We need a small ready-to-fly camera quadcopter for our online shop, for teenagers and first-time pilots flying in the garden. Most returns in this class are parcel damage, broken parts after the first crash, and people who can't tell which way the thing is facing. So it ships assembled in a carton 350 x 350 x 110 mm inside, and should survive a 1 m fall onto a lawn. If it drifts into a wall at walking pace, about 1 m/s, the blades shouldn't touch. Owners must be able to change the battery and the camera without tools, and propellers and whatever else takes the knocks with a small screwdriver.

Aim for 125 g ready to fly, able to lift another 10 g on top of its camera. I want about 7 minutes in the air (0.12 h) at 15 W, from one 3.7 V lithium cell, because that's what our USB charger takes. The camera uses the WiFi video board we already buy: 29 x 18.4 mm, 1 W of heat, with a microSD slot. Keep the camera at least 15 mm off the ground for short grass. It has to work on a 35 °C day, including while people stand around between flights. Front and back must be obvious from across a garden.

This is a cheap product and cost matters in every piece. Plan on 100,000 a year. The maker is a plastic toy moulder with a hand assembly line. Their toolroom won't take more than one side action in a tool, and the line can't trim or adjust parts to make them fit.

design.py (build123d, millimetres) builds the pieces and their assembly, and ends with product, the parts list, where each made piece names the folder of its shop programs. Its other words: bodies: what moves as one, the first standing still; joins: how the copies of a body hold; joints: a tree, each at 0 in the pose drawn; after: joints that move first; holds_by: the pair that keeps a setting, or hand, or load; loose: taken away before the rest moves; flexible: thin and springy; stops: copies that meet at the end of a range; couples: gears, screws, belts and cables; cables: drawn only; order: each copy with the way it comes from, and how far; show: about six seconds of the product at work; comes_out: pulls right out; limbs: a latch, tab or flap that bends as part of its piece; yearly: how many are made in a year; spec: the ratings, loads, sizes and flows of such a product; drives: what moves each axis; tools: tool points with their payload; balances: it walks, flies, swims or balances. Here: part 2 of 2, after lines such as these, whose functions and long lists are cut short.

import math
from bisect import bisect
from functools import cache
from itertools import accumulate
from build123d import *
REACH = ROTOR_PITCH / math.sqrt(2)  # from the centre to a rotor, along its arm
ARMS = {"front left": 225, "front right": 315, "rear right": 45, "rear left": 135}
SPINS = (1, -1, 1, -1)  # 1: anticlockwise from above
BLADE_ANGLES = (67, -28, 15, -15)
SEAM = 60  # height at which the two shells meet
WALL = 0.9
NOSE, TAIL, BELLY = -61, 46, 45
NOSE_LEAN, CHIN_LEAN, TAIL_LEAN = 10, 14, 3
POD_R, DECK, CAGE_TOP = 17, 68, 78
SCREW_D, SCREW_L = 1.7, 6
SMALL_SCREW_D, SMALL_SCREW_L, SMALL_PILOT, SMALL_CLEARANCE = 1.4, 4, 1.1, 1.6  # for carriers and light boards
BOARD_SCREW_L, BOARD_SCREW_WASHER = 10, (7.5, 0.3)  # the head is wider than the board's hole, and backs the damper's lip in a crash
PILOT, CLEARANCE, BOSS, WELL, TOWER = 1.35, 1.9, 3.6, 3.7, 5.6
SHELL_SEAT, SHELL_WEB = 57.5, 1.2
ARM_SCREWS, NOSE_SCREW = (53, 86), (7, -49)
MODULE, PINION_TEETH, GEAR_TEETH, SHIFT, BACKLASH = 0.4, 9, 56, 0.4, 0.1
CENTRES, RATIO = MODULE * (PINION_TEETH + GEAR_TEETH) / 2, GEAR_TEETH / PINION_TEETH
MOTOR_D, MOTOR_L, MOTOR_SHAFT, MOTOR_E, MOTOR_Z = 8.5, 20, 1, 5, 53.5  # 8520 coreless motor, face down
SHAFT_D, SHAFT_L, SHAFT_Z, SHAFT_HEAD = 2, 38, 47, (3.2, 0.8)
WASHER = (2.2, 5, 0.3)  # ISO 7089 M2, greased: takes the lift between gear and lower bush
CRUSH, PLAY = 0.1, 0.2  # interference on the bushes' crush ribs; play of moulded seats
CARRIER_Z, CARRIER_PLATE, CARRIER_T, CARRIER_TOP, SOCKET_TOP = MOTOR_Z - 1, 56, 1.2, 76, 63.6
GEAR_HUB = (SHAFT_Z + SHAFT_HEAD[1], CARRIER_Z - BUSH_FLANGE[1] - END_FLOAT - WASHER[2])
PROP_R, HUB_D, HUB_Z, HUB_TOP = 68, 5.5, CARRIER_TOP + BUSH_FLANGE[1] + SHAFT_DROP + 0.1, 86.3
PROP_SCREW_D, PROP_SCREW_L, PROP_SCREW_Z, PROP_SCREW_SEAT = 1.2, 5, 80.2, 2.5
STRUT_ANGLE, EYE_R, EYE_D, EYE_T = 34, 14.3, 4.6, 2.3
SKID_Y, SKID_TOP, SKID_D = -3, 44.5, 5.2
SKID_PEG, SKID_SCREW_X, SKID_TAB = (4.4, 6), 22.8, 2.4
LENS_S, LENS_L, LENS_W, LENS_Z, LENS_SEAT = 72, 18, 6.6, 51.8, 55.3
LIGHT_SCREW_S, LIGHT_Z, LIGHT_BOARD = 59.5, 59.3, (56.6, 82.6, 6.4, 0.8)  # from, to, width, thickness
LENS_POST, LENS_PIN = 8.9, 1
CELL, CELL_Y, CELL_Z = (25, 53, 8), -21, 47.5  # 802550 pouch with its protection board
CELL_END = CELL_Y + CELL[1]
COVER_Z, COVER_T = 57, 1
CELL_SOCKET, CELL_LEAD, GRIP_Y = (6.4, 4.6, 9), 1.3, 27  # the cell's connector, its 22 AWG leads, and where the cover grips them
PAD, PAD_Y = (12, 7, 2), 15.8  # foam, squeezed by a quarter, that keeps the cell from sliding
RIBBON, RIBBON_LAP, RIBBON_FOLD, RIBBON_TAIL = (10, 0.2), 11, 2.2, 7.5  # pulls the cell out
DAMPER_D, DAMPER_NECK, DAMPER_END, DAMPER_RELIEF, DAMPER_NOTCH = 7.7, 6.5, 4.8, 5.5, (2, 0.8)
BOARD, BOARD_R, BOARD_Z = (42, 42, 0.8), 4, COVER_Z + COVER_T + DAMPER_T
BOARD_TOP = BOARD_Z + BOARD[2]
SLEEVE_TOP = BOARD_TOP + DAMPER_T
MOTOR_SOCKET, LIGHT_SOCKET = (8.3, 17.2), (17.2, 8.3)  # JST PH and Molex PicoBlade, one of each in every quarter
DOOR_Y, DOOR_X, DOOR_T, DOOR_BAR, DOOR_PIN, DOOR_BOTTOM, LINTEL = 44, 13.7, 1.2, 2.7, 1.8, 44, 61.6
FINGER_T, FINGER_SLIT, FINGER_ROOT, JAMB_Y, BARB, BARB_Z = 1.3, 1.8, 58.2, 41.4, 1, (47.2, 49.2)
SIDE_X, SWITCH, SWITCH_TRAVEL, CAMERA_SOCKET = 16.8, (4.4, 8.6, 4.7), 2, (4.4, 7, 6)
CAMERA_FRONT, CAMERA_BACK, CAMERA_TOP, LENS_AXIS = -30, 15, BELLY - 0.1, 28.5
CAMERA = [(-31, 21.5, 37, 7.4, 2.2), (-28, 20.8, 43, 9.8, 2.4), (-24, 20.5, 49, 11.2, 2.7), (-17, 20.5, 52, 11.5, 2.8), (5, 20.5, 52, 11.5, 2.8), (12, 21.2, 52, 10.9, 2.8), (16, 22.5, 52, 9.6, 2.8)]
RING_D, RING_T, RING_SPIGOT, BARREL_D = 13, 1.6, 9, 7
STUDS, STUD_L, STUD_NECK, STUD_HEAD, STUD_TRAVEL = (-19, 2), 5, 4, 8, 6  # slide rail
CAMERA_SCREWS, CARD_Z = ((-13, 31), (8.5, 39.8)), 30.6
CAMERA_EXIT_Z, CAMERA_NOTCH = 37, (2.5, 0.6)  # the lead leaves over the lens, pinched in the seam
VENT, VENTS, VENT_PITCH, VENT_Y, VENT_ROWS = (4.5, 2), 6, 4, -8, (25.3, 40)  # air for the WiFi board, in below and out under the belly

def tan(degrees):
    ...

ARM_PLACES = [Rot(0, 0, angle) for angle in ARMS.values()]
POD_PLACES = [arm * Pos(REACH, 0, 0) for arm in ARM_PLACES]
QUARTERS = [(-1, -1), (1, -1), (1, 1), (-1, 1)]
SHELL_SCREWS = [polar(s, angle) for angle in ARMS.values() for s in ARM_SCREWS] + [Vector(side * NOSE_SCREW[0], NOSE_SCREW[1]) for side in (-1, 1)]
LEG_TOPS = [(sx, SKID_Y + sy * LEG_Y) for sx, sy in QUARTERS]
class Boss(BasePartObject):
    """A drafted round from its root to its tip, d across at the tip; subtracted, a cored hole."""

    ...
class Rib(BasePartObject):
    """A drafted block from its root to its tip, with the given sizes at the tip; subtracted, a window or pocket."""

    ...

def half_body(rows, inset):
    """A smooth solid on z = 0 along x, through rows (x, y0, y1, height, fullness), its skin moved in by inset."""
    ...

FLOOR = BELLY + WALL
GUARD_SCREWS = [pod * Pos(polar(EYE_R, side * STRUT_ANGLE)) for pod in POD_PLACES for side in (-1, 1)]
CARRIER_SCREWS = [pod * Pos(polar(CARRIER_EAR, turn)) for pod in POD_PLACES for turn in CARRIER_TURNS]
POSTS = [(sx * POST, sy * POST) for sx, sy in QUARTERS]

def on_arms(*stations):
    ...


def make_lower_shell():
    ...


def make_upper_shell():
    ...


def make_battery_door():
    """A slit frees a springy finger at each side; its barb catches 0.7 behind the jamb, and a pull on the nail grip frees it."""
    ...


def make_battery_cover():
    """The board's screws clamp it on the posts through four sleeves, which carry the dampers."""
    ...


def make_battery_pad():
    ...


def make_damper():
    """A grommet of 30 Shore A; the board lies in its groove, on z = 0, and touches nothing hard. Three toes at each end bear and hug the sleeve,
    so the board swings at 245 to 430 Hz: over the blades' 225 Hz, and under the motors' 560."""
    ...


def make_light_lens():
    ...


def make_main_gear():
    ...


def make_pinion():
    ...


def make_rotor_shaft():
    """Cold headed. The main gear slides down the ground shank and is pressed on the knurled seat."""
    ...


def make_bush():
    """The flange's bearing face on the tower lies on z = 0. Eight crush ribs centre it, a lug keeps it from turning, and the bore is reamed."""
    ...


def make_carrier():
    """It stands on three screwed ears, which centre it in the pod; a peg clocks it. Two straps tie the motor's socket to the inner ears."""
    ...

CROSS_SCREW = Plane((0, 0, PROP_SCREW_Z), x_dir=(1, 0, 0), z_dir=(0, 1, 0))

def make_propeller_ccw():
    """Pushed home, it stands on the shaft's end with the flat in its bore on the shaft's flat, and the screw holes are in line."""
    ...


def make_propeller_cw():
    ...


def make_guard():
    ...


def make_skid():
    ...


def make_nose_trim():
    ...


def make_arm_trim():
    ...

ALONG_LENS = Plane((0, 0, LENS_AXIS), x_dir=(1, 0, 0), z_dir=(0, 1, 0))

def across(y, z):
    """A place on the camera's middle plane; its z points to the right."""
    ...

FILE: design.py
@cache
def camera_skin(side, inset):
    with BuildPart() as case:
        for x, grow in ((0, 0), (side * 12, 12 * tan(1))):
            with BuildSketch(Plane.YZ.offset(x)):
                with Locations((CAMERA_FRONT + inset + grow, 0)):
                    Rectangle(CAMERA_BACK - CAMERA_FRONT - 2 * (inset + grow), CAMERA_TOP - inset - grow, align=Align.MIN)
        loft(ruled=True)
        add(half_body([(y, z0, z1, side * half, n) for y, z0, z1, half, n in CAMERA], inset).moved(across(0, 0)), mode=Mode.INTERSECT)
    return case.part


def camera_half(side):
    """One half of the camera's case. The screws go in from the right (1), through the WiFi board."""
    with BuildPart() as hollow:
        add(camera_skin(side, WALL))
        with Locations(*[across(*at) for at in CAMERA_SCREWS]):
            Boss(TOWER if side > 0 else BOSS, side * 12, side * 0.5, mode=Mode.SUBTRACT)
        with Locations(across(CAMERA_FRONT + 9.6, LENS_AXIS)):  # backs the sensor module
            Rib(1, 6, side * 12, side * 2.5, draft=0.6, mode=Mode.SUBTRACT)
        with Locations(*[across(CAMERA_FRONT + 7.5, LENS_AXIS + rise) for rise in (-3.2, 3.2)]):  # keep it from turning
            Rib(4, 1, side * 12, side * 4.35, draft=0.6, mode=Mode.SUBTRACT)
    with BuildPart() as half:
        add(camera_skin(side, 0))
        for y in STUDS:
            with Locations((side * STUD_NECK / 4, y, CAMERA_TOP + 0.6)):
                Box(STUD_NECK / 2, STUD_L, 2.2)
            with BuildSketch(Plane.YZ):  # the head, with a lead-in under its front edge
                front, back, low = y - STUD_L / 2, y + STUD_L / 2, FLOOR + 0.1
                Polygon((front + 1, low), (back, low), (back, low + 1.2), (front, low + 1.2), (front, low + 0.5), align=None)
            extrude(amount=STUD_HEAD / 2, dir=(side, 0, 0))
        add(hollow.part, mode=Mode.SUBTRACT)
        with Locations(ALONG_LENS.location):
            Boss(RING_SPIGOT + PLAY, CAMERA_FRONT - 1, CAMERA_FRONT + 2, draft=0, mode=Mode.SUBTRACT)
        with Locations(*[across(*at) for at in CAMERA_SCREWS]):
            if side > 0:
                Boss(WELL, 12, 0.5 + SHELL_WEB, mode=Mode.SUBTRACT)
                Boss(CLEARANCE, 2, 0, draft=0, mode=Mode.SUBTRACT)
            else:
                Boss(PILOT - 0.1, 0, -8, draft=0.6, mode=Mode.SUBTRACT)
        with BuildSketch(Plane.YZ):
            with Locations(*[(VENT_Y, z) for z in VENT_ROWS]):
                with GridLocations(VENT_PITCH, 0, VENTS, 1):
                    SlotOverall(*VENT, rotation=90)
        extrude(amount=side * 12, mode=Mode.SUBTRACT)
        if side > 0:
            with Locations(across(CAMERA_FRONT + 0.5, CAMERA_EXIT_Z)):
                Rib(3, CAMERA_NOTCH[0], -1, CAMERA_NOTCH[1], mode=Mode.SUBTRACT)
            with Locations(across(CAMERA_BACK - 0.5, CARD_Z)):
                Rib(3, 11.6, -1, 2.3, mode=Mode.SUBTRACT)
    return half.part


def make_camera_right():
    return camera_half(1)


def make_camera_left():
    return camera_half(-1)


def make_lens_ring():
    with BuildPart() as ring:
        with BuildSketch(Plane.XZ):
            Polygon((2.1, RING_T - 0.9), (3.6, RING_T), (RING_D / 2 - 0.9, RING_T), (RING_D / 2, 0.8), (RING_D / 2, 0), (RING_SPIGOT / 2, 0), (RING_SPIGOT / 2, -1.7), (RING_SPIGOT / 2 - 0.3, -2),
                    ((BARREL_D + PLAY) / 2, -2), ((BARREL_D + PLAY) / 2, -0.2), (2.1, -0.2), align=None)
        revolve(axis=Axis.Z)
    return ring.part


# ---------------------------------------------------------------- circuit boards

MOTOR_SOCKETS = [Pos(sx * MOTOR_SOCKET[0], sy * MOTOR_SOCKET[1]) * Rot(0, 0, 90 + 90 * sy) for sx, sy in QUARTERS]
LIGHT_SOCKETS = [Pos(sx * LIGHT_SOCKET[0], sy * LIGHT_SOCKET[1]) * Rot(0, 0, 90 * sx) for sx, sy in QUARTERS]
SIDE_SOCKETS = [Pos(side * LIGHT_SOCKET[0], 0) * Rot(0, 0, 90 * side) for side in (-1, 1)]  # for the switch and for the camera
PH = dict(poles=2, pitch=2, size=(5.9, 4.5, 6), hole=0.75, offset=-0.55)  # JST PH; offset: from the pins to the middle of the shroud
PICO = dict(poles=2, pitch=1.25, size=(4.25, 3.2, 4.2), hole=0.5, offset=0.45)  # Molex PicoBlade
PICO_3 = dict(PICO, poles=3, size=(5.5, 3.2, 4.2))
CELL_PADS, AERIAL_PAD = [(-2, 17), (2, 17)], (0, -17)
CELL_HOLE, WIRE_HOLE, BOARD_HOLE = 1.2, 0.7, 2
LIGHT_PADS, LIGHT_PIN_AT, LIGHT_PIN_HOLE = [(64.8, -1.5), (64.8, 1.5)], (LENS_S + LENS_POST, 0), LENS_PIN + 0.3


def make_flight_board():
    with BuildPart() as board:
        with BuildSketch():
            RectangleRounded(BOARD[0], BOARD[1], BOARD_R)
            for places, d in ((POSTS, DAMPER_NECK), (CELL_PADS, CELL_HOLE), ([AERIAL_PAD], WIRE_HOLE)):
                with Locations(*places):
                    Circle(d / 2, mode=Mode.SUBTRACT)
            for places, kind in ((MOTOR_SOCKETS, PH), (LIGHT_SOCKETS, PICO), (SIDE_SOCKETS, PICO_3)):
                with Locations(*places):
                    with GridLocations(kind["pitch"], 0, kind["poles"], 1):
                        Circle(kind["hole"] / 2, mode=Mode.SUBTRACT)
        extrude(amount=BOARD[2])
    return board.part


def make_light_board():
    start, end, width, thick = LIGHT_BOARD
    with BuildPart() as board:
        with BuildSketch():
            with Locations(((start + end) / 2, 0)):
                RectangleRounded(end - start, width, 1)
            with Locations((LIGHT_SCREW_S, 0)):
                Circle(SMALL_CLEARANCE / 2, mode=Mode.SUBTRACT)
            with Locations(LIGHT_PIN_AT):
                Circle(LIGHT_PIN_HOLE / 2, mode=Mode.SUBTRACT)
            with Locations(*LIGHT_PADS):
                Circle(WIRE_HOLE / 2, mode=Mode.SUBTRACT)
        extrude(amount=thick)
    return board.part


# ---------------------------------------------------------------- bought parts

ON_FLOOR = (Align.CENTER, Align.CENTER, Align.MIN)


def tapping_screw(d, length):
    head, high = 1.9 * d, 0.83 * d
    with BuildPart() as screw:
        with BuildSketch(Plane.XZ):
            Polygon((0, -length), (0.09 * d, -length), (d / 2, 0.8 * d - length), (d / 2, 0), (head / 2, 0), (head / 2, high), (0, high), align=None)
        revolve(axis=Axis.Z)
        fillet(screw.edges().sort_by(Axis.Z)[-1], 0.45 * d)
        with PolarLocations(0, 2, 0, 180):  # cross recess
            Rib(0.45 * d, 0.1 * d, high, 0.3 * d, draft=10, mode=Mode.SUBTRACT)
    return screw.part


def make_screw():
    return tapping_screw(SCREW_D, SCREW_L)


def make_small_screw():
    return tapping_screw(SMALL_SCREW_D, SMALL_SCREW_L)


def make_propeller_screw():
    return tapping_screw(PROP_SCREW_D, PROP_SCREW_L)


def make_board_screw():
    with BuildPart() as screw:
        add(tapping_screw(SCREW_D, BOARD_SCREW_L))
        Boss(BOARD_SCREW_WASHER[0], 0, BOARD_SCREW_WASHER[1], draft=0)
    return screw.part


def make_thrust_washer():
    bore, outside, thick = WASHER
    with BuildPart() as washer:
        with BuildSketch():
            Circle(outside / 2)
            Circle(bore / 2, mode=Mode.SUBTRACT)
        extrude(amount=thick)
    return washer.part


def make_motor_can():
    with BuildPart() as can:
        with Locations((0, 0, -MOTOR_L / 2)):
            Cylinder(MOTOR_D / 2, MOTOR_L)
        fillet(can.edges().group_by(Axis.Z)[-1], 0.4)
        with Locations((0, 0, 0.2)):
            Cylinder(1.5, 0.6)  # nose of the front bearing
        with Locations((0, 0, -MOTOR_L)):
            Cylinder(MOTOR_D / 2 - 0.5, 0.8, mode=Mode.SUBTRACT)  # the rear cap lies inside the rim
        with Locations((0, 0, 0.5)):
            Hole(MOTOR_SHAFT / 2 + 0.03, MOTOR_L - 1.5)
    return can.part


def make_motor_shaft():
    """Its end has a straight knurl that bites 0.05 a side into the pinion; drawn plain."""
    with BuildPart() as shaft:
        Boss(MOTOR_SHAFT, 3 - MOTOR_L, MOTOR_E, draft=0)
        chamfer(shaft.edges().group_by(Axis.Z)[-1], 0.1)
    return shaft.part


def make_cell():
    width, length, thick = CELL
    with BuildPart() as cell:
        Box(width, length, thick, align=(Align.CENTER, Align.MIN, Align.MIN))
        fillet(cell.edges().filter_by(Axis.Y), 2.2)
        fillet(cell.faces().filter_by(Axis.Y).edges(), 0.8)
    return cell.part


def make_pull_ribbon():
    """Stuck on the cell's top, and folded over the connector behind the door. Unfolded, it reaches 9 beyond the tail."""
    (width, thick), fold = RIBBON, DOOR_Y - DOOR_T - RIBBON_FOLD - CELL_END
    with BuildPart() as ribbon:
        with BuildSketch(Plane.YZ):
            with Locations((fold, thick - RIBBON_FOLD)):
                Circle(RIBBON_FOLD)
                Circle(RIBBON_FOLD - thick, mode=Mode.SUBTRACT)
                Rectangle(RIBBON_FOLD, 2 * RIBBON_FOLD, align=(Align.MAX, Align.CENTER), mode=Mode.SUBTRACT)
            for z, length in ((0, fold + RIBBON_LAP), (thick - 2 * RIBBON_FOLD, RIBBON_TAIL)):
                with Locations((fold, z)):
                    Rectangle(length, thick, align=(Align.MAX, Align.MIN))
        extrude(amount=width / 2, both=True)
    return ribbon.part


def make_switch_body():
    """Slide switch 8.6 x 4.4: its pins point to -z, the lever slides along x."""
    width, length, high = SWITCH
    with BuildPart() as body:
        Box(length - 0.4, width - 0.4, high, align=ON_FLOOR)
        with Locations((0, 0, 0.8)):
            Box(length, width, high - 0.8, align=ON_FLOOR)
        with Locations((0, 0, high)):
            Box(2.2 + SWITCH_TRAVEL, 1.7, 2, mode=Mode.SUBTRACT)
        with Locations(*[(x, 0, -1.2) for x in (-2, 0, 2)]):
            Box(0.6, 0.4, 4)
    return body.part


def make_switch_lever():
    with BuildPart() as lever:
        with Locations((-SWITCH_TRAVEL / 2, 0, SWITCH[2] - 0.95)):
            Box(2, 1.5, 3.95, align=ON_FLOOR)
    return lever.part


def socket(size, pins=(), pin=0.4, offset=0):
    """A shrouded socket that opens to +z, with a keyway in one wall. Its pins are clipped 1 under the board."""
    length, width, high = size
    with BuildPart() as shroud:
        with Locations((0, offset)):
            Box(length, width, high, align=ON_FLOOR)
        with Locations((0, offset, 1.2)):
            Box(length - 1.2, width - 1.2, high, align=ON_FLOOR, mode=Mode.SUBTRACT)
            with Locations((0, width / 2, 0)):
                Box(1.2, 1.4, high, align=ON_FLOOR, mode=Mode.SUBTRACT)
        for x in pins:
            with Locations((x, 0)):
                Boss(pin, 0.5, -BOARD[2] - 1, draft=0)
    return shroud.part


def plug(size, proud, offset=0):
    """The keyed plug of such a socket, as it sits in it."""
    length, width, high = size
    with BuildPart() as body:
        with Locations((0, offset, 1.2)):
            Box(length - 1.18, width - 1.18, high - 1.2 + proud, align=ON_FLOOR)
            with Locations((0, width / 2 - 0.5, 0.5)):
                Box(1, 0.6, high - 1.7, align=ON_FLOOR)
    return body.part


def make_motor_socket():
    return socket(PH["size"], (-PH["pitch"] / 2, PH["pitch"] / 2), 0.6, PH["offset"])


def make_motor_plug():
    return plug(PH["size"], 2, PH["offset"])


def make_light_socket():
    return socket(PICO["size"], (-PICO["pitch"] / 2, PICO["pitch"] / 2), 0.4, PICO["offset"])


def make_light_plug():
    return plug(PICO["size"], 1, PICO["offset"])


def make_side_socket():
    return socket(PICO_3["size"], (-PICO_3["pitch"], 0, PICO_3["pitch"]), 0.4, PICO_3["offset"])


def make_side_plug():
    return plug(PICO_3["size"], 1, PICO_3["offset"])


def make_cell_socket():
    return socket(CELL_SOCKET)


def make_cell_plug():
    return plug(CELL_SOCKET, 4)


def make_camera_socket():
    return socket((CAMERA_SOCKET[1], CAMERA_SOCKET[0], CAMERA_SOCKET[2]))


def make_camera_plug():
    return plug((CAMERA_SOCKET[1], CAMERA_SOCKET[0], CAMERA_SOCKET[2]), 4)


def make_sensor_module():
    """The lens looks along +z; the sensor's base is square."""
    with BuildPart() as module:
        with Locations((0, 0, -9.1)):
            Box(8.5, 8.5, 3.5, align=ON_FLOOR)
        Boss(BARREL_D, -6, -0.2, draft=0)
        Boss(3.8, -0.2, 0.5, draft=0)
        fillet(module.edges().sort_by(Axis.Z)[-1], 0.5)
    return module.part


def make_wifi_board():
    """In the camera's middle plane: x runs aft, y up, z to the right."""
    with BuildPart() as board:
        with BuildSketch():
            with Locations((-2.5, 33.4)):
                RectangleRounded(29, 18.4, 1.5)
            with Locations(*CAMERA_SCREWS):
                Circle(BOARD_HOLE / 2, mode=Mode.SUBTRACT)
        extrude(amount=0.5, both=True)
        with Locations((-3, 33, -1.4)):
            Box(13, 13, 1.8)  # shield over processor and radio
        with Locations((5.5, CARD_Z, 1.4)):
            Box(12, 12, 1.8)  # card socket
        with Locations((CAMERA_BACK - 6, CARD_Z, 1.4)):
            Box(15, 11, 0.98, mode=Mode.SUBTRACT)
        with Locations((-14.5, 27, -1.1)):
            Box(3, 3.6, 1.2)  # socket of the sensor's ribbon
    return board.part


def make_memory_card():
    with BuildPart() as card:  # microSD
        with BuildSketch():
            Polygon((-7.5, -5.5), (7.5, -5.5), (7.5, 5.5), (-1, 5.5), (-2.3, 4.2), (-7.5, 4.2), align=None)
        extrude(amount=0.5, both=True)
    return card.part


# ---------------------------------------------------------------- places

FLIP = Rot(180, 0, 0)
ROTORS = [Pos(pod.position) * Rot(0, 0, angle) for pod, angle in zip(POD_PLACES, BLADE_ANGLES)]
MOTORS = [pod * Pos(-CENTRES, 0) for pod in POD_PLACES]
SWITCH_PLACE = Pos(-SIDE_X, 0, FLOOR + SWITCH[2]) * Rot(0, 0, 90) * FLIP
CAMERA_SOCKET_PLACE = Pos(SIDE_X, 0, FLOOR + CAMERA_SOCKET[2]) * Rot(0, 0, 90) * FLIP
CELL_SOCKET_PLACE = Plane((5.5, CELL_END + 6.5, FLOOR + CELL_SOCKET[1] / 2), x_dir=(0, -1, 0), z_dir=(-1, 0, 0)).location
LENS_PLACE = Pos(0, CAMERA_FRONT, LENS_AXIS) * Rot(90, 0, 0)

if __name__ == "__main__":
    screw, small_screw, propeller_screw = make_screw(), make_small_screw(), make_propeller_screw()
    ccw, cw, guard, skid, arm_trim = make_propeller_ccw(), make_propeller_cw(), make_guard(), make_skid(), make_arm_trim()
    carrier, bush, shaft, gear, pinion = make_carrier(), make_bush(), make_rotor_shaft(), make_main_gear(), make_pinion()
    can, motor_shaft, lens, light_board, damper = make_motor_can(), make_motor_shaft(), make_light_lens(), make_light_board(), make_damper()
    motor_socket, motor_plug, light_socket, light_plug = make_motor_socket(), make_motor_plug(), make_light_socket(), make_light_plug()
    side_socket, side_plug, board_screw, washer = make_side_socket(), make_side_plug(), make_board_screw(), make_thrust_washer()
    assembly = Compound(children=[
        Location() * make_lower_shell(),  # Lower shell-1
        Location() * make_upper_shell(),  # Upper shell-1
        Location() * make_nose_trim(),  # Nose trim-1
        *[arm * arm_trim for arm in ARM_PLACES[:2]],  # Arm trim
        Location() * make_battery_door(),  # Battery door-1
        Pos(0, 0, COVER_Z) * make_battery_cover(),  # Battery cover-1
        Pos(0, PAD_Y, COVER_Z - PAD[2]) * make_battery_pad(),  # Battery pad-1
        *[pod * guard for pod in POD_PLACES],  # Guard
        *[Pos(0, SKID_Y) * Rot(0, 0, turn) * skid for turn in (180, 0)],  # Skid
        ROTORS[0] * ccw,  # Front propeller CCW-1
        ROTORS[1] * cw,  # Front propeller CW-1
        ROTORS[2] * ccw,  # Rear propeller CCW-1
        ROTORS[3] * cw,  # Rear propeller CW-1
        *[rotor * CROSS_SCREW.location * Pos(0, 0, PROP_SCREW_SEAT) * propeller_screw for rotor in ROTORS],  # Propeller screw
        *[rotor * Pos(0, 0, SHAFT_Z) * shaft for rotor in ROTORS],  # Rotor shaft
        *[pod * Rot(0, 0, 180 / GEAR_TEETH) * gear for pod in POD_PLACES],  # Main gear
        *[pod * Pos(0, 0, GEAR_HUB[1]) * washer for pod in POD_PLACES],  # Thrust washer
        *[pod * carrier for pod in POD_PLACES],  # Carrier
        *[pod * end * bush for pod in POD_PLACES for end in (Pos(0, 0, CARRIER_Z) * FLIP, Pos(0, 0, CARRIER_TOP))],  # Bush
        *[motor * Pos(0, 0, MOTOR_Z) * FLIP * can for motor in MOTORS[::2]],  # CCW motor can
        *[motor * Pos(0, 0, MOTOR_Z) * FLIP * motor_shaft for motor in MOTORS[::2]],  # CCW motor shaft
        *[motor * Pos(0, 0, MOTOR_Z) * FLIP * can for motor in MOTORS[1::2]],  # CW motor can
        *[motor * Pos(0, 0, MOTOR_Z) * FLIP * motor_shaft for motor in MOTORS[1::2]],  # CW motor shaft
        *[motor * pinion for motor in MOTORS],  # Pinion
        *[place * lens for place in on_arms(LENS_S)[:2]],  # Front light lens
        *[place * lens for place in on_arms(LENS_S)[2:]],  # Rear light lens
        *[arm * Pos(0, 0, LIGHT_Z + LIGHT_BOARD[3]) * FLIP * light_board for arm in ARM_PLACES],  # Light board
        *[Pos(x, y, BOARD_Z) * damper for x, y in POSTS],  # Damper
        Pos(0, 0, BOARD_Z) * make_flight_board(),  # Flight board-1
        *[Pos(0, 0, BOARD_TOP) * place * motor_socket for place in MOTOR_SOCKETS],  # Motor socket
        *[Pos(0, 0, BOARD_TOP) * place * motor_plug for place in MOTOR_SOCKETS],  # Motor plug
        *[Pos(0, 0, BOARD_TOP) * place * light_socket for place in LIGHT_SOCKETS],  # Light socket
        *[Pos(0, 0, BOARD_TOP) * place * light_plug for place in LIGHT_SOCKETS],  # Light plug
        *[Pos(0, 0, BOARD_TOP) * place * side_socket for place in SIDE_SOCKETS],  # Side socket
        *[Pos(0, 0, BOARD_TOP) * place * side_plug for place in SIDE_SOCKETS],  # Side plug
        SWITCH_PLACE * make_switch_body(),  # Switch body-1
        SWITCH_PLACE * make_switch_lever(),  # Switch lever-1
        Pos(0, CELL_Y, CELL_Z) * make_cell(),  # Battery-1
        Pos(0, CELL_END, CELL_Z + CELL[2]) * make_pull_ribbon(),  # Pull ribbon-1
        CELL_SOCKET_PLACE * make_cell_socket(),  # Battery socket-1
        CELL_SOCKET_PLACE * make_cell_plug(),  # Battery plug-1
        CAMERA_SOCKET_PLACE * make_camera_socket(),  # Camera socket-1
        CAMERA_SOCKET_PLACE * make_camera_plug(),  # Camera plug-1
        Location() * make_camera_left(),  # Camera case left-1
        Location() * make_camera_right(),  # Camera case right-1
        LENS_PLACE * make_lens_ring(),  # Lens ring-1
        LENS_PLACE * make_sensor_module(),  # Camera module-1
        across(0, 0) * make_wifi_board(),  # WiFi board-1
        across(CAMERA_BACK - 6, CARD_Z) * Pos(0, 0, 1.4) * make_memory_card(),  # Memory card-1
        *[Pos(at.X, at.Y, SHELL_SEAT) * FLIP * screw for at in SHELL_SCREWS],  # Shell screw
        *[place * Pos(0, 0, CARRIER_PLATE + CARRIER_T) * small_screw for place in CARRIER_SCREWS],  # Carrier screw
        *[place * Pos(0, 0, DECK + EYE_T) * screw for place in GUARD_SCREWS],  # Guard screw
        *[Pos(sx * SKID_SCREW_X, y, SKID_TOP - SKID_TAB) * FLIP * screw for sx, y in LEG_TOPS],  # Skid screw
        *[Pos(x, y, SLEEVE_TOP) * board_screw for x, y in POSTS],  # Board screw
        *[across(*at) * Pos(0, 0, 0.5 + SHELL_WEB) * screw for at in CAMERA_SCREWS],  # Camera screw
        *[place * Pos(0, 0, LIGHT_Z + LIGHT_BOARD[3]) * small_screw for place in on_arms(LIGHT_SCREW_S)],  # Light screw
    ])


# ---------------------------------------------------------------- product


def copies(piece, *numbers):
    return [f"{piece}-{n}" for n in numbers]


def spot(place, x=0, y=0, z=0):
    """A point given in a place's own axes."""
    return [round(v, 2) for v in (place * Pos(x, y, z)).position]


def way(place, x=0, y=0, z=0):
    return [round(v, 3) for v in (place * Pos(x, y, z)).position - place.position]


def wire(d, colour, *points):
    """A lead on the airframe through points (place, where, heading)."""
    return {"d": d, "finish": f"{colour} plastic", "through": [["airframe", spot(place, *at), way(place, *heading)] for place, at, heading in points]}


FOUR, UP, DOWN, HERE = (1, 2, 3, 4), (0, 0, 1), (0, 0, -1), Location()
PROPELLERS = ["Front propeller CCW-1", "Front propeller CW-1", "Rear propeller CCW-1", "Rear propeller CW-1"]
BOARD_SOCKETS = copies("Motor socket", *FOUR) + copies("Light socket", *FOUR) + copies("Side socket", 1, 2)
BLACK, ORANGE = "#1c1c1e plastic", "#f5a31a plastic"
MOTOR = "coreless motor 8.5 x 20, knurled shaft 1, 3.7 V, 2 A, 53000 rpm"
# A motor's hand is seen from its shaft. Face down and through one mesh, it turns its rotor with the same hand seen from above.
HANDS = {"CCW": "anticlockwise, white and black leads", "CW": "clockwise, red and blue leads"}
CANS, ARMATURES = ([f"{'CCW' if spin > 0 else 'CW'} motor {part}-{k // 2 + 1}" for k, spin in enumerate(SPINS)] for part in ("can", "shaft"))
SLIDE_SWITCH = "slide switch SPDT, 8.6 x 4.4 x 4.7, 0.3 A, 2 mm travel, lever 3"
CATCH_BEND = 6.7
LINTEL_EDGE = (TAIL - (LINTEL - SEAM) * tan(TAIL_LEAN) - DOOR_Y, LINTEL - SEAM)
DOOR_OPEN = round(90 + math.degrees(math.atan2(LINTEL_EDGE[1], LINTEL_EDGE[0]) - math.asin(DOOR_T / 2 / math.hypot(*LINTEL_EDGE))))


def motor_lead(k, n, colour):
    """From the motor's rear cap, down inside the hump and along the side of the arm that faces the middle plane. Lead 0 is plus."""
    arm, socket, hand = ARM_PLACES[k], MOTOR_SOCKETS[k], math.prod(QUARTERS[k])
    s, top, apart, t, pin = REACH - CENTRES, MOTOR_Z + MOTOR_L, hand * (n - 0.5), hand * (3.7 + 0.9 * n), PH["pitch"] * (n - 0.5)
    return wire(0.7, colour, (arm, (s + 1, apart, top - 0.3), (-1, 0, 0.6)), (arm, (s - 2.8, apart, top + 0.65), (-1, 0, 0)), (arm, (s - 4.95, apart, top - 1), (-0.15, 0, -1)),
                (arm, (s - 5, hand * (0.6 + n), 66.5), (0, hand * 0.4, -1)), (arm, (ARM_SCREWS[1], t, 61.5), (-1, 0, 0)), (arm, (ARM_SCREWS[0], t, 61.5), (-1, 0, 0)),
                (arm, (35, t + hand, 64.6), (-1, 0, 0.35)), (socket, (pin, -2, BOARD_TOP + 9.5), (0, 1, 0.3)), (socket, (pin, 0, BOARD_TOP + PH["size"][2] + 1.9), DOWN))


def light_lead(k, n, colour):
    """From the light board along the other side of the arm. Lead 0 is plus."""
    arm, (sx, sy), (s, t) = ARM_PLACES[k], QUARTERS[k], LIGHT_PADS[1 - n]
    side, near = -sx * sy * (3.7 + 0.8 * n), (sx * (LIGHT_SOCKET[0] + 1.6 - 0.8 * n), sy * (LIGHT_SOCKET[1] + 2.4), BOARD_TOP + 6.2)
    return wire(0.6, colour, (arm, (s, t, LIGHT_Z + LIGHT_BOARD[3]), UP), (arm, (s - 3, t, 62.6), (-1, -0.2 * sx * sy, 0)), (arm, (ARM_SCREWS[0], side, 61.5), (-1, 0, 0)),
                (arm, (34, side, 63), (-1, 0, 0.3)), (HERE, near, (-0.7 * sx, -sy, 0.1)), (LIGHT_SOCKETS[k], (PICO["pitch"] * (n - 0.5), 0, BOARD_TOP + PICO["size"][2] + 0.9), DOWN))


def cell_leads(n, colour):
    """From the cell to its plug, and from the socket in a slack loop, through the cover's comb, to the flight board. Lead 0 is plus."""
    pole, (x, y), comb = 1 - 2 * n, CELL_PADS[1 - n], (1 - 2 * n) * (CELL_LEAD + 0.9) / 2
    return [wire(CELL_LEAD, colour, (HERE, (2 + 2 * n, CELL_END - 0.2, CELL_Z + 5.5), (0, 1, 0)), (HERE, (-3, CELL_END + 5.5 + 2 * n, CELL_Z + 6.5), (-1, 0, 0)),
                 (HERE, (-10.4, CELL_END + 5.5 + 2 * n, CELL_Z + 3.8), DOWN), (CELL_SOCKET_PLACE, (pole, 0, CELL_SOCKET[2] + 3.8), DOWN)),
            wire(CELL_LEAD, colour, (CELL_SOCKET_PLACE, (pole, 0, 0.2), DOWN), (HERE, (10, CELL_END + 5.5 + 2 * n, 53), UP), (HERE, (3, CELL_END + 6.5 + 2 * n, 62.5), (-1, 0, 0)),
                 (HERE, (-5.5 - 1.5 * n, CELL_END + 3.5, 62.5), (0, -1, -0.2)), (HERE, (comb, GRIP_Y + 2.2, COVER_Z + 2.1), (0, -1, 0)), (HERE, (comb, GRIP_Y - 1.6, COVER_Z + 2.4), (0, -1, 0.3)),
                 (HERE, (x, y + 3, BOARD_TOP + 5.5), (0, -1, 0)), (HERE, (x, y, BOARD_TOP), DOWN))]


def side_lead(side, pole, d, colour, start):
    """From the switch (-1) or the camera's socket (1), in a slack loop beside the board and round its edge, to a pole of the plug on top."""
    place, y = SIDE_SOCKETS[side > 0], side * PICO_3["pitch"] * (pole - 1)
    return wire(d, colour, (HERE, start, UP), (HERE, (side * 19, y - 4, 56 + 0.6 * y), (0, -1, 0.2)), (HERE, (side * 21.5, y - 8, 57 + 0.6 * y), (side, 0, 0.4)),
                (HERE, (side * 22.8, y - 3, BOARD_TOP + 1.5), (0, 1, 1)), (HERE, (side * (LIGHT_SOCKET[0] + 1.9), y, BOARD_TOP + 6.7), (-side, 0, 0)),
                (place, (PICO_3["pitch"] * (pole - 1), 0, BOARD_TOP + PICO_3["size"][2] + 0.9), DOWN))


def camera_leads(n, colour):
    """From the WiFi board, through the notch in the case's seam, to the plug; from the same pole of the socket to the flight board."""
    pole, apart, x = PICO_3["pitch"] * (n - 1), 0.8 * (n - 1), CAMERA_NOTCH[1] / 2
    z = CAMERA_EXIT_Z - apart
    return [wire(0.7, colour, (HERE, (0.5, -14.5, z + 1 - apart), (1, 0, 0)), (HERE, (3, -18, z + 0.5), (0, -1, 0)), (HERE, (x, CAMERA_FRONT + 2.5, z), (0, -1, 0)), (HERE, (x, CAMERA_FRONT - 0.3, z), (0, -1, 0)),
                 (HERE, (4, CAMERA_FRONT - 3, z), (1, 0, 0)), (HERE, (12.5, CAMERA_FRONT + 3, z - 2), (0.6, 1, -0.3)), (HERE, (SIDE_X + apart, -11, 33.5 - apart), (0, 1, 0)), (HERE, (SIDE_X, pole, FLOOR - 3.9), UP)),
            side_lead(1, n, 0.7, colour, (SIDE_X, pole, FLOOR + CAMERA_SOCKET[2] - 0.1))]


def leads():
    pair, (x, y) = ("red", "black"), AERIAL_PAD
    return [
        *[motor_lead(k, n, colour) for k, spin in enumerate(SPINS) for n, colour in enumerate(("white", "black") if spin > 0 else ("red", "blue"))],
        *[light_lead(k, n, colour) for k in range(len(ARMS)) for n, colour in enumerate(pair)],
        *[lead for n, colour in enumerate(pair) for lead in cell_leads(n, colour)],
        *[lead for n, colour in enumerate(("red", "yellow", "black")) for lead in camera_leads(n, colour)],
        # The switch's middle and rear pins: it is off as drawn, and on with its lever slid aft.
        *[side_lead(-1, 1 - n, 0.6, colour, (-SIDE_X, 2 * n, FLOOR + SWITCH[2] + 3)) for n, colour in enumerate(pair)],
        wire(0.6, "white", (HERE, (x, y, BOARD_TOP), UP), (HERE, (x, y - 4, BOARD_TOP + 4), (0, -1, 0)), (HERE, (x, y - 29, BOARD_TOP + 4), (0, -1, 0))),  # 31 mm aerial, open at its end
        wire(0.3, "orange", (HERE, (-1.2, CAMERA_FRONT + 9, 27), (0, 1, 0)), (HERE, (-1.2, -15.9, 27), (0, 1, 0))),
        wire(1, "grey", (HERE, (-0.5, 8, 28), (-1, 0, 0)), (HERE, (-5, 3, 28), (0, -1, 0)), (HERE, (-5, -18, 26.5), (0, -1, 0))),  # WiFi aerial, open at its end
    ]


def drive_steps(n):
    return {"group": f"drive {n}", "steps": [
        {"put": [f"Carrier-{n}"]},
        {"put": [f"Bush-{2 * n - 1}"], "from": DOWN, "travel": 8},
        {"put": [f"Bush-{2 * n}"], "from": UP, "travel": 8},
        {"group": f"spindle {n}", "steps": [{"put": [f"Rotor shaft-{n}"]}, {"put": [f"Main gear-{n}"], "from": UP, "travel": 42}, {"put": [f"Thrust washer-{n}"], "from": UP, "travel": 42}]},
        {"put": [f"@spindle {n}"], "from": DOWN, "travel": 40},
        {"group": f"motor {n}", "steps": [{"put": [CANS[n - 1], ARMATURES[n - 1]]}, {"put": [f"Pinion-{n}"], "from": DOWN, "travel": 8}]},
        {"put": [f"@motor {n}"], "from": UP, "travel": 32}]}


product = {
    "name": "Camera quadcopter",
    "yearly": 100000,
    "pieces": {
        "Lower shell": {"folder": "lower_shell", "material": "ABS", "finish": BLACK},
        "Upper shell": {"folder": "upper_shell", "material": "ABS", "finish": BLACK},
        "Nose trim": {"folder": "nose_trim", "material": "ABS", "finish": ORANGE},
        "Arm trim": {"folder": "arm_trim", "material": "ABS", "finish": ORANGE},
        "Battery door": {"folder": "battery_door", "material": "ABS", "finish": BLACK},
        "Battery cover": {"folder": "battery_cover", "material": "ABS", "finish": BLACK},
        "Battery pad": {"folder": "battery_pad", "material": "foam", "finish": "black foam"},
        "Guard": {"folder": "guard", "material": "ABS", "finish": BLACK},
        "Skid": {"folder": "skid", "material": "PA6", "finish": BLACK},
        "Front propeller CCW": {"folder": "propeller_ccw", "material": "PP", "finish": ORANGE},
        "Front propeller CW": {"folder": "propeller_cw", "material": "PP", "finish": ORANGE},
        "Rear propeller CCW": {"folder": "propeller_ccw", "material": "PP", "finish": BLACK},
        "Rear propeller CW": {"folder": "propeller_cw", "material": "PP", "finish": BLACK},
        "Rotor shaft": {"folder": "rotor_shaft", "material": "stainless steel 304", "finish": "stainless steel"},
        "Main gear": {"folder": "main_gear", "material": "acetal (POM)", "finish": BLACK},
        "Pinion": {"folder": "pinion", "material": "PA6", "finish": "white plastic"},
        "Carrier": {"folder": "carrier", "material": "PA6", "finish": BLACK},
        "Bush": {"folder": "bush", "material": "acetal (POM)", "finish": "white plastic"},
        "Front light lens": {"folder": "light_lens", "material": "PC", "finish": "clear orange"},
        "Rear light lens": {"folder": "light_lens", "material": "PC", "finish": "clear"},
        "Light board": {"folder": "light_board", "material": "FR4", "finish": "green plastic"},
        "Flight board": {"folder": "flight_board", "material": "FR4", "finish": "green plastic"},
        "Damper": {"folder": "damper", "material": "silicone", "finish": "grey rubber"},

        "Camera case left": {"folder": "camera_left", "material": "ABS", "finish": BLACK},
        "Camera case right": {"folder": "camera_right", "material": "ABS", "finish": BLACK},
        "Lens ring": {"folder": "lens_ring", "material": "ABS", "finish": "silver paint"},
        **{f"{hand} motor can": {"bought": f"{MOTOR}, {words}", "material": "steel, nickel plated", "finish": "nickel", "grams": 4.8} for hand, words in HANDS.items()},
        **{f"{hand} motor shaft": {"bought": f"{MOTOR}, {words}", "material": "stainless steel", "finish": "steel", "grams": 0.14} for hand, words in HANDS.items()},
        "Thrust washer": {"bought": "ISO7089 M2"},
        "Switch body": {"bought": SLIDE_SWITCH, "material": "zinc steel", "finish": "zinc steel", "grams": 0.37},
        "Switch lever": {"bought": SLIDE_SWITCH, "material": "pom", "finish": "black plastic", "grams": 0.04},
        "Battery": {"bought": "lithium polymer battery 802550, 3.7 V, 800 mAh, 25 C, with protection board against short circuit, overcharge and deep discharge", "material": "foil pouch, lithium polymer", "finish": "silver foil", "grams": 21},
        "Pull ribbon": {"bought": "self-adhesive pull tab, polyester ribbon 10 x 0.2", "material": "fabric", "finish": "black fabric", "grams": 0.06, "flexible": True},
        "Battery socket": {"bought": "wire socket, 2 poles, polarised, solid pins at 2 mm pitch, 9 A", "material": "PA6", "finish": "white plastic", "grams": 0.25},
        "Battery plug": {"bought": "wire plug, 2 poles, polarised, solid pins at 2 mm pitch, 9 A", "material": "PA6", "finish": "white plastic", "grams": 0.2},
        "Motor socket": {"bought": "board socket JST B2B-PH-K, 2 poles, 2 A", "material": "PA6", "finish": "white plastic", "grams": 0.12},
        "Motor plug": {"bought": "wire plug JST PHR-2, 2 poles, 2 A", "material": "PA6", "finish": "white plastic", "grams": 0.08},
        "Light socket": {"bought": "board socket Molex PicoBlade 53047-0210, 2 poles, 1 A", "material": "PA6", "finish": "white plastic", "grams": 0.05},
        "Light plug": {"bought": "wire plug Molex PicoBlade 51021-0200, 2 poles, 1 A", "material": "PA6", "finish": "white plastic", "grams": 0.03},
        "Side socket": {"bought": "board socket Molex PicoBlade 53047-0310, 3 poles, 1 A", "material": "PA6", "finish": "white plastic", "grams": 0.07},
        "Side plug": {"bought": "wire plug Molex PicoBlade 51021-0300, 3 poles, 1 A", "material": "PA6", "finish": "white plastic", "grams": 0.04},
        "Camera socket": {"bought": "wire socket, 3 poles, 1.25 mm pitch, 1 A", "material": "PA6", "finish": "white plastic", "grams": 0.12},
        "Camera plug": {"bought": "wire plug, 3 poles, 1.25 mm pitch, 1 A", "material": "PA6", "finish": "red plastic", "grams": 0.1},
        "Camera module": {"bought": "camera module 2 MP with M7 lens and ribbon", "material": "plastic, glass", "finish": "black plastic", "grams": 0.6},
        "WiFi board": {"bought": "WiFi video module 3.7 V 1 W with push-push microSD socket and aerial", "material": "FR4", "finish": "blue plastic", "grams": 2.4},
        "Memory card": {"bought": "microSD card 4 GB", "material": "plastic", "finish": "black plastic", "grams": 0.25},
        **{f"{name} screw": {"bought": f"TAPPING {SCREW_D}x{SCREW_L}"} for name in ("Shell", "Camera")},
        **{f"{name} screw": {"bought": f"TAPPING {SCREW_D}x{SCREW_L}", "finish": "blackened steel"} for name in ("Guard", "Skid")},
        **{f"{name} screw": {"bought": f"TAPPING {SMALL_SCREW_D}x{SMALL_SCREW_L}"} for name in ("Light", "Carrier")},
        "Board screw": {"bought": f"washer-head tapping screw PWA {SCREW_D} x {BOARD_SCREW_L}, head {BOARD_SCREW_WASHER[0]}, cross recess", "material": "steel", "finish": "zinc steel", "grams": 0.33,
                        "threads": [{"male": True, "d": SCREW_D, "pitch": -0.45 * SCREW_D, "from": [0, 0, 0], "to": [0, 0, -BOARD_SCREW_L]}]},
        "Propeller screw": {"bought": f"TAPPING {PROP_SCREW_D}x{PROP_SCREW_L}"},
    },
    "bodies": {
        "airframe": ["Lower shell-1"],
        **{f"rotor {name}": [PROPELLERS[n - 1], f"Propeller screw-{n}", f"Rotor shaft-{n}", f"Main gear-{n}", f"Thrust washer-{n}"] for n, name in zip(FOUR, ARMS)},
        **{f"armature {name}": [ARMATURES[n - 1], f"Pinion-{n}"] for n, name in zip(FOUR, ARMS)},
        "door": ["Battery door-1"],
        "battery": ["Battery-1", "Pull ribbon-1"],
        "battery connector": ["Battery socket-1", "Battery plug-1"],
        "switch lever": ["Switch lever-1"],
    },
    "joins": [
        # The gear and the pinion sit on knurls. Bushes and motors sit on crush ribs, and are shut in besides: the bushes by gear and propeller, the motors by the upper shell.
        *[[*pair, "press"] for n in FOUR for pair in ((f"Main gear-{n}", f"Rotor shaft-{n}"), (f"Pinion-{n}", ARMATURES[n - 1]), (CANS[n - 1], f"Carrier-{n}"))],
        *[[f"Bush-{n}", f"Carrier-{(n + 1) // 2}", "press"] for n in range(1, 9)],
        *[[name, "Flight board-1", "solder"] for name in BOARD_SOCKETS],
        *[[trim, "Upper shell-1", "glue"] for trim in ("Nose trim-1", "Arm trim-1", "Arm trim-2")],
        ["Battery pad-1", "Battery cover-1", "glue"],
        ["Pull ribbon-1", "Battery-1", "glue"],
        ["Lens ring-1", "Camera case left-1", "glue"],  # to one half only, so that the case still opens
        *[[f"Camera case {side}-1", "Lower shell-1", "snap"] for side in ("left", "right")],
        # Plugs and card are held by their sockets' own contact springs and locks, and come out by hand
        *[[f"{kind} plug-{n}", f"{kind} socket-{n}", "press"] for kind, numbers in (("Motor", FOUR), ("Light", FOUR), ("Side", [1, 2]), ("Camera", [1]), ("Battery", [1])) for n in numbers],
        ["Memory card-1", "WiFi board-1", "press"],
    ],
    "joints": [
        *[{"name": f"rotor {name}", "type": "hinge", "on": "airframe", "moves": f"rotor {name}", "at": spot(pod, z=HUB_Z), "axis": [0, 0, spin]} for name, pod, spin in zip(ARMS, POD_PLACES, SPINS)],
        *[{"name": f"motor {name}", "type": "hinge", "on": "airframe", "moves": f"armature {name}", "at": spot(motor, z=MOTOR_Z), "axis": [0, 0, spin]} for name, motor, spin in zip(ARMS, MOTORS, SPINS)],
        {"name": "door", "type": "hinge", "on": "airframe", "moves": "door", "at": [0, DOOR_Y, SEAM], "axis": [1, 0, 0], "range": [0, DOOR_OPEN], "after": {"left catch": CATCH_BEND, "right catch": CATCH_BEND}, "holds_by": ["Battery door-1", "Lower shell-1"]},
        # The connector lies behind the cell. It is drawn out of the door on its slack and parted there, not carried off in one straight line
        {"name": "connector", "type": "slide", "on": "airframe", "moves": "battery connector", "at": spot(CELL_SOCKET_PLACE), "axis": [0, 1, 0], "range": [0, 70], "after": {"door": DOOR_OPEN}, "loose": True},
        {"name": "battery", "type": "slide", "on": "airframe", "moves": "battery", "at": [0, CELL_END, CELL_Z], "axis": [0, 1, 0], "range": [0, TAIL - CELL_Y], "after": {"door": DOOR_OPEN}, "comes_out": True, "holds_by": ["Battery pad-1", "Battery-1"]},
        {"name": "power", "type": "slide", "on": "airframe", "moves": "switch lever", "at": spot(SWITCH_PLACE, z=SWITCH[2]), "axis": [0, 1, 0], "range": [0, SWITCH_TRAVEL], "holds_by": ["Switch lever-1", "Switch body-1"]},
    ],
    "limbs": [{"name": name, "of": "Battery door-1", "box": [[side * DOOR_X - 1.8, JAMB_Y - 3, DOOR_BOTTOM - 1], [side * DOOR_X + 1.8, DOOR_Y + 1, FINGER_ROOT - 0.3]],
               "at": [side * (DOOR_X - FINGER_T / 2), DOOR_Y, FINGER_ROOT], "axis": [0, side, 0], "range": [0, CATCH_BEND]} for name, side in (("left catch", -1), ("right catch", 1))],
    "stops": [{"joint": "door", "at": 0, "between": ["Battery door-1", "Lower shell-1"]}, {"joint": "door", "at": DOOR_OPEN, "between": ["Battery door-1", "Upper shell-1"]}],
    "couples": [{"follows": f"motor {name}", "drive": f"rotor {name}", "ratio": -RATIO, "between": [f"Pinion-{n}", f"Main gear-{n}"]} for n, name in zip(FOUR, ARMS)],
    # Each motor gives 1 mN m at 42,000 rpm and 1.7 A on the full cell, and 1.2 mN m at 2 A while it speeds up; the gears pass nine tenths of it.
    # A rotor lifts 37 g at 5,400 rpm with 3.7 mN m, and 56 g at 6,700 rpm with 5.5 mN m.
    "drives": [{"joint": f"rotor {name}", "by": [CANS[n - 1], ARMATURES[n - 1]], "rated": 0.0055, "peak": 0.0066, "speed": 40200, "brake": False} for n, name in zip(FOUR, ARMS)],
    "tools": [{"on": "Camera module-1", "at": spot(LENS_PLACE), "payload_kg": 0.01}],  # the camera is the tool; the craft lifts 10 g besides
    "balances": True,
    # Rails and leads:
    #   VBAT  3.7 V from the protected cell, 4.3 A in hover, 8.5 A at peak: 22 AWG pair through the battery plug to the flight board's planes.
    #   Motors  1.2 A each in hover, 1.7 A at full throttle and 2 A at peak, from VBAT, switched on the low side by Q1 to Q4: a 28 AWG pair along each arm to the PH sockets J1 to J4.
    #     Stalled on the full cell a motor would draw 7.5 A. So each switch stands on a shunt of 20 milliohms (R17 to R20), which the processor reads every millisecond:
    #     it ramps the duty up from nothing, holds each motor to 2 A rms, and cuts all four when one stays at that limit under a fifth of full duty for 0.2 s.
    #   VSW  3.7 V, 0.5 A, from VBAT through Q5, whose gate the slide switch pulls down by its own pair, plugged into J12. Off, the gate resistors hold the motors off.
    #   Lights  20 mA an arm from VSW, flashed by Q6: a 30 AWG pair along each arm to the PicoBlade sockets J5 to J8.
    #   Camera  0.3 A from VSW through Q7, with ground and a trigger line: three wires from J10 to the socket in the belly, and on from its plug.
    #     The processor turns Q7 off one minute after switch-on or landing, once any recording is saved, and on again for take-off.
    #   +3V0  40 mA from the regulator, for the processor, the six-axis sensor and the receiver, all on the flight board.
    "cables": leads(),
    "order": [
        {"put": ["Lower shell-1"]},
        {"put": copies("Front light lens", 1, 2) + copies("Rear light lens", 1, 2), "from": UP, "travel": 15},
        {"put": copies("Light board", *FOUR), "from": UP, "travel": 15},
        {"put": copies("Light screw", *FOUR), "from": UP, "travel": 15},
        {"put": ["Switch body-1", "Switch lever-1"], "from": UP, "travel": 25},
        {"put": ["Camera socket-1"], "from": UP, "travel": 25},
        *[step for n in FOUR for step in (drive_steps(n), {"put": [f"@drive {n}"], "from": UP, "travel": 25})],
        {"put": copies("Carrier screw", *range(1, 13)), "from": UP, "travel": 40},
        {"group": "bay roof", "steps": [{"put": ["Battery cover-1"]}, {"put": ["Battery pad-1"], "from": DOWN, "travel": 5}]},
        {"put": ["@bay roof"], "from": UP, "travel": 20},
        {"group": "electronics", "steps": [{"put": ["Flight board-1"]}, {"put": BOARD_SOCKETS, "from": UP, "travel": 10}, {"put": copies("Damper", *FOUR), "from": DOWN, "travel": 6}]},
        {"put": ["@electronics"], "from": UP, "travel": 25},
        {"put": copies("Board screw", *FOUR), "from": UP, "travel": 30},
        {"put": copies("Motor plug", *FOUR) + copies("Light plug", *FOUR) + copies("Side plug", 1, 2), "from": UP, "travel": 25},
        {"group": "cell", "steps": [{"put": ["Battery-1"]}, {"put": ["Pull ribbon-1"], "from": UP, "travel": 10}]},
        {"put": ["@cell"], "from": [0, 1, 0], "travel": 72},
        {"group": "battery lead", "steps": [{"put": ["Battery socket-1"]}, {"put": ["Battery plug-1"], "from": [-1, 0, 0], "travel": 12}]},
        {"put": ["@battery lead"], "from": [0, 1, 0], "travel": 20},
        {"put": ["Battery door-1"], "from": UP, "travel": 25},
        {"group": "canopy", "steps": [{"put": ["Upper shell-1"]}, {"put": ["Nose trim-1", *copies("Arm trim", 1, 2)], "from": UP, "travel": 25}]},
        {"put": ["@canopy"], "from": UP, "travel": 35},
        {"put": copies("Shell screw", *range(1, 11)), "from": DOWN, "travel": 30},
        {"put": copies("Guard", *FOUR), "from": UP, "travel": 30},
        {"put": copies("Guard screw", *range(1, 9)), "from": UP, "travel": 40},
        {"put": PROPELLERS, "from": UP, "travel": 30},
        *[{"put": [f"Propeller screw-{n}"], "from": way(rotor, y=1), "travel": 8} for n, rotor in zip(FOUR, ROTORS)],
        {"group": "camera", "steps": [
            {"put": ["Camera case left-1"]},
            {"put": ["WiFi board-1"], "from": [1, 0, 0], "travel": 15},
            {"put": ["Camera module-1"], "from": [1, 0, 0], "travel": 15},
            {"put": ["Camera case right-1"], "from": [1, 0, 0], "travel": 15},
            {"put": copies("Camera screw", 1, 2), "from": [1, 0, 0], "travel": 20},
            {"put": ["Lens ring-1"], "from": [0, -1, 0], "travel": 8},
            {"put": ["Memory card-1"], "from": [0, 1, 0], "travel": 18}]},
        {"put": ["@camera"], "path": [[0, STUD_TRAVEL, 0], [0, 0, -15]]},
        {"put": ["Camera plug-1"], "from": DOWN, "travel": 35},
        {"put": copies("Skid", 1, 2), "from": DOWN, "travel": 20},
        {"put": copies("Skid screw", *FOUR), "from": DOWN, "travel": 15},
    ],
    "show": [
        {"move": {"power": SWITCH_TRAVEL}, "seconds": 0.5},
        {"light": True, "seconds": 0.5},
        {"move": {f"rotor {name}": 1080 for name in ARMS}, "seconds": 2},
        {"move": {f"rotor {name}": 3960 + 360 * spin for name, spin in zip(ARMS, SPINS)}, "seconds": 3, "steady": True},
    ],
    "spec": {"size": [320, 320, None], "grams": 125, "volts": 3.7, "watts": 15, "run_hours": 0.12},
}
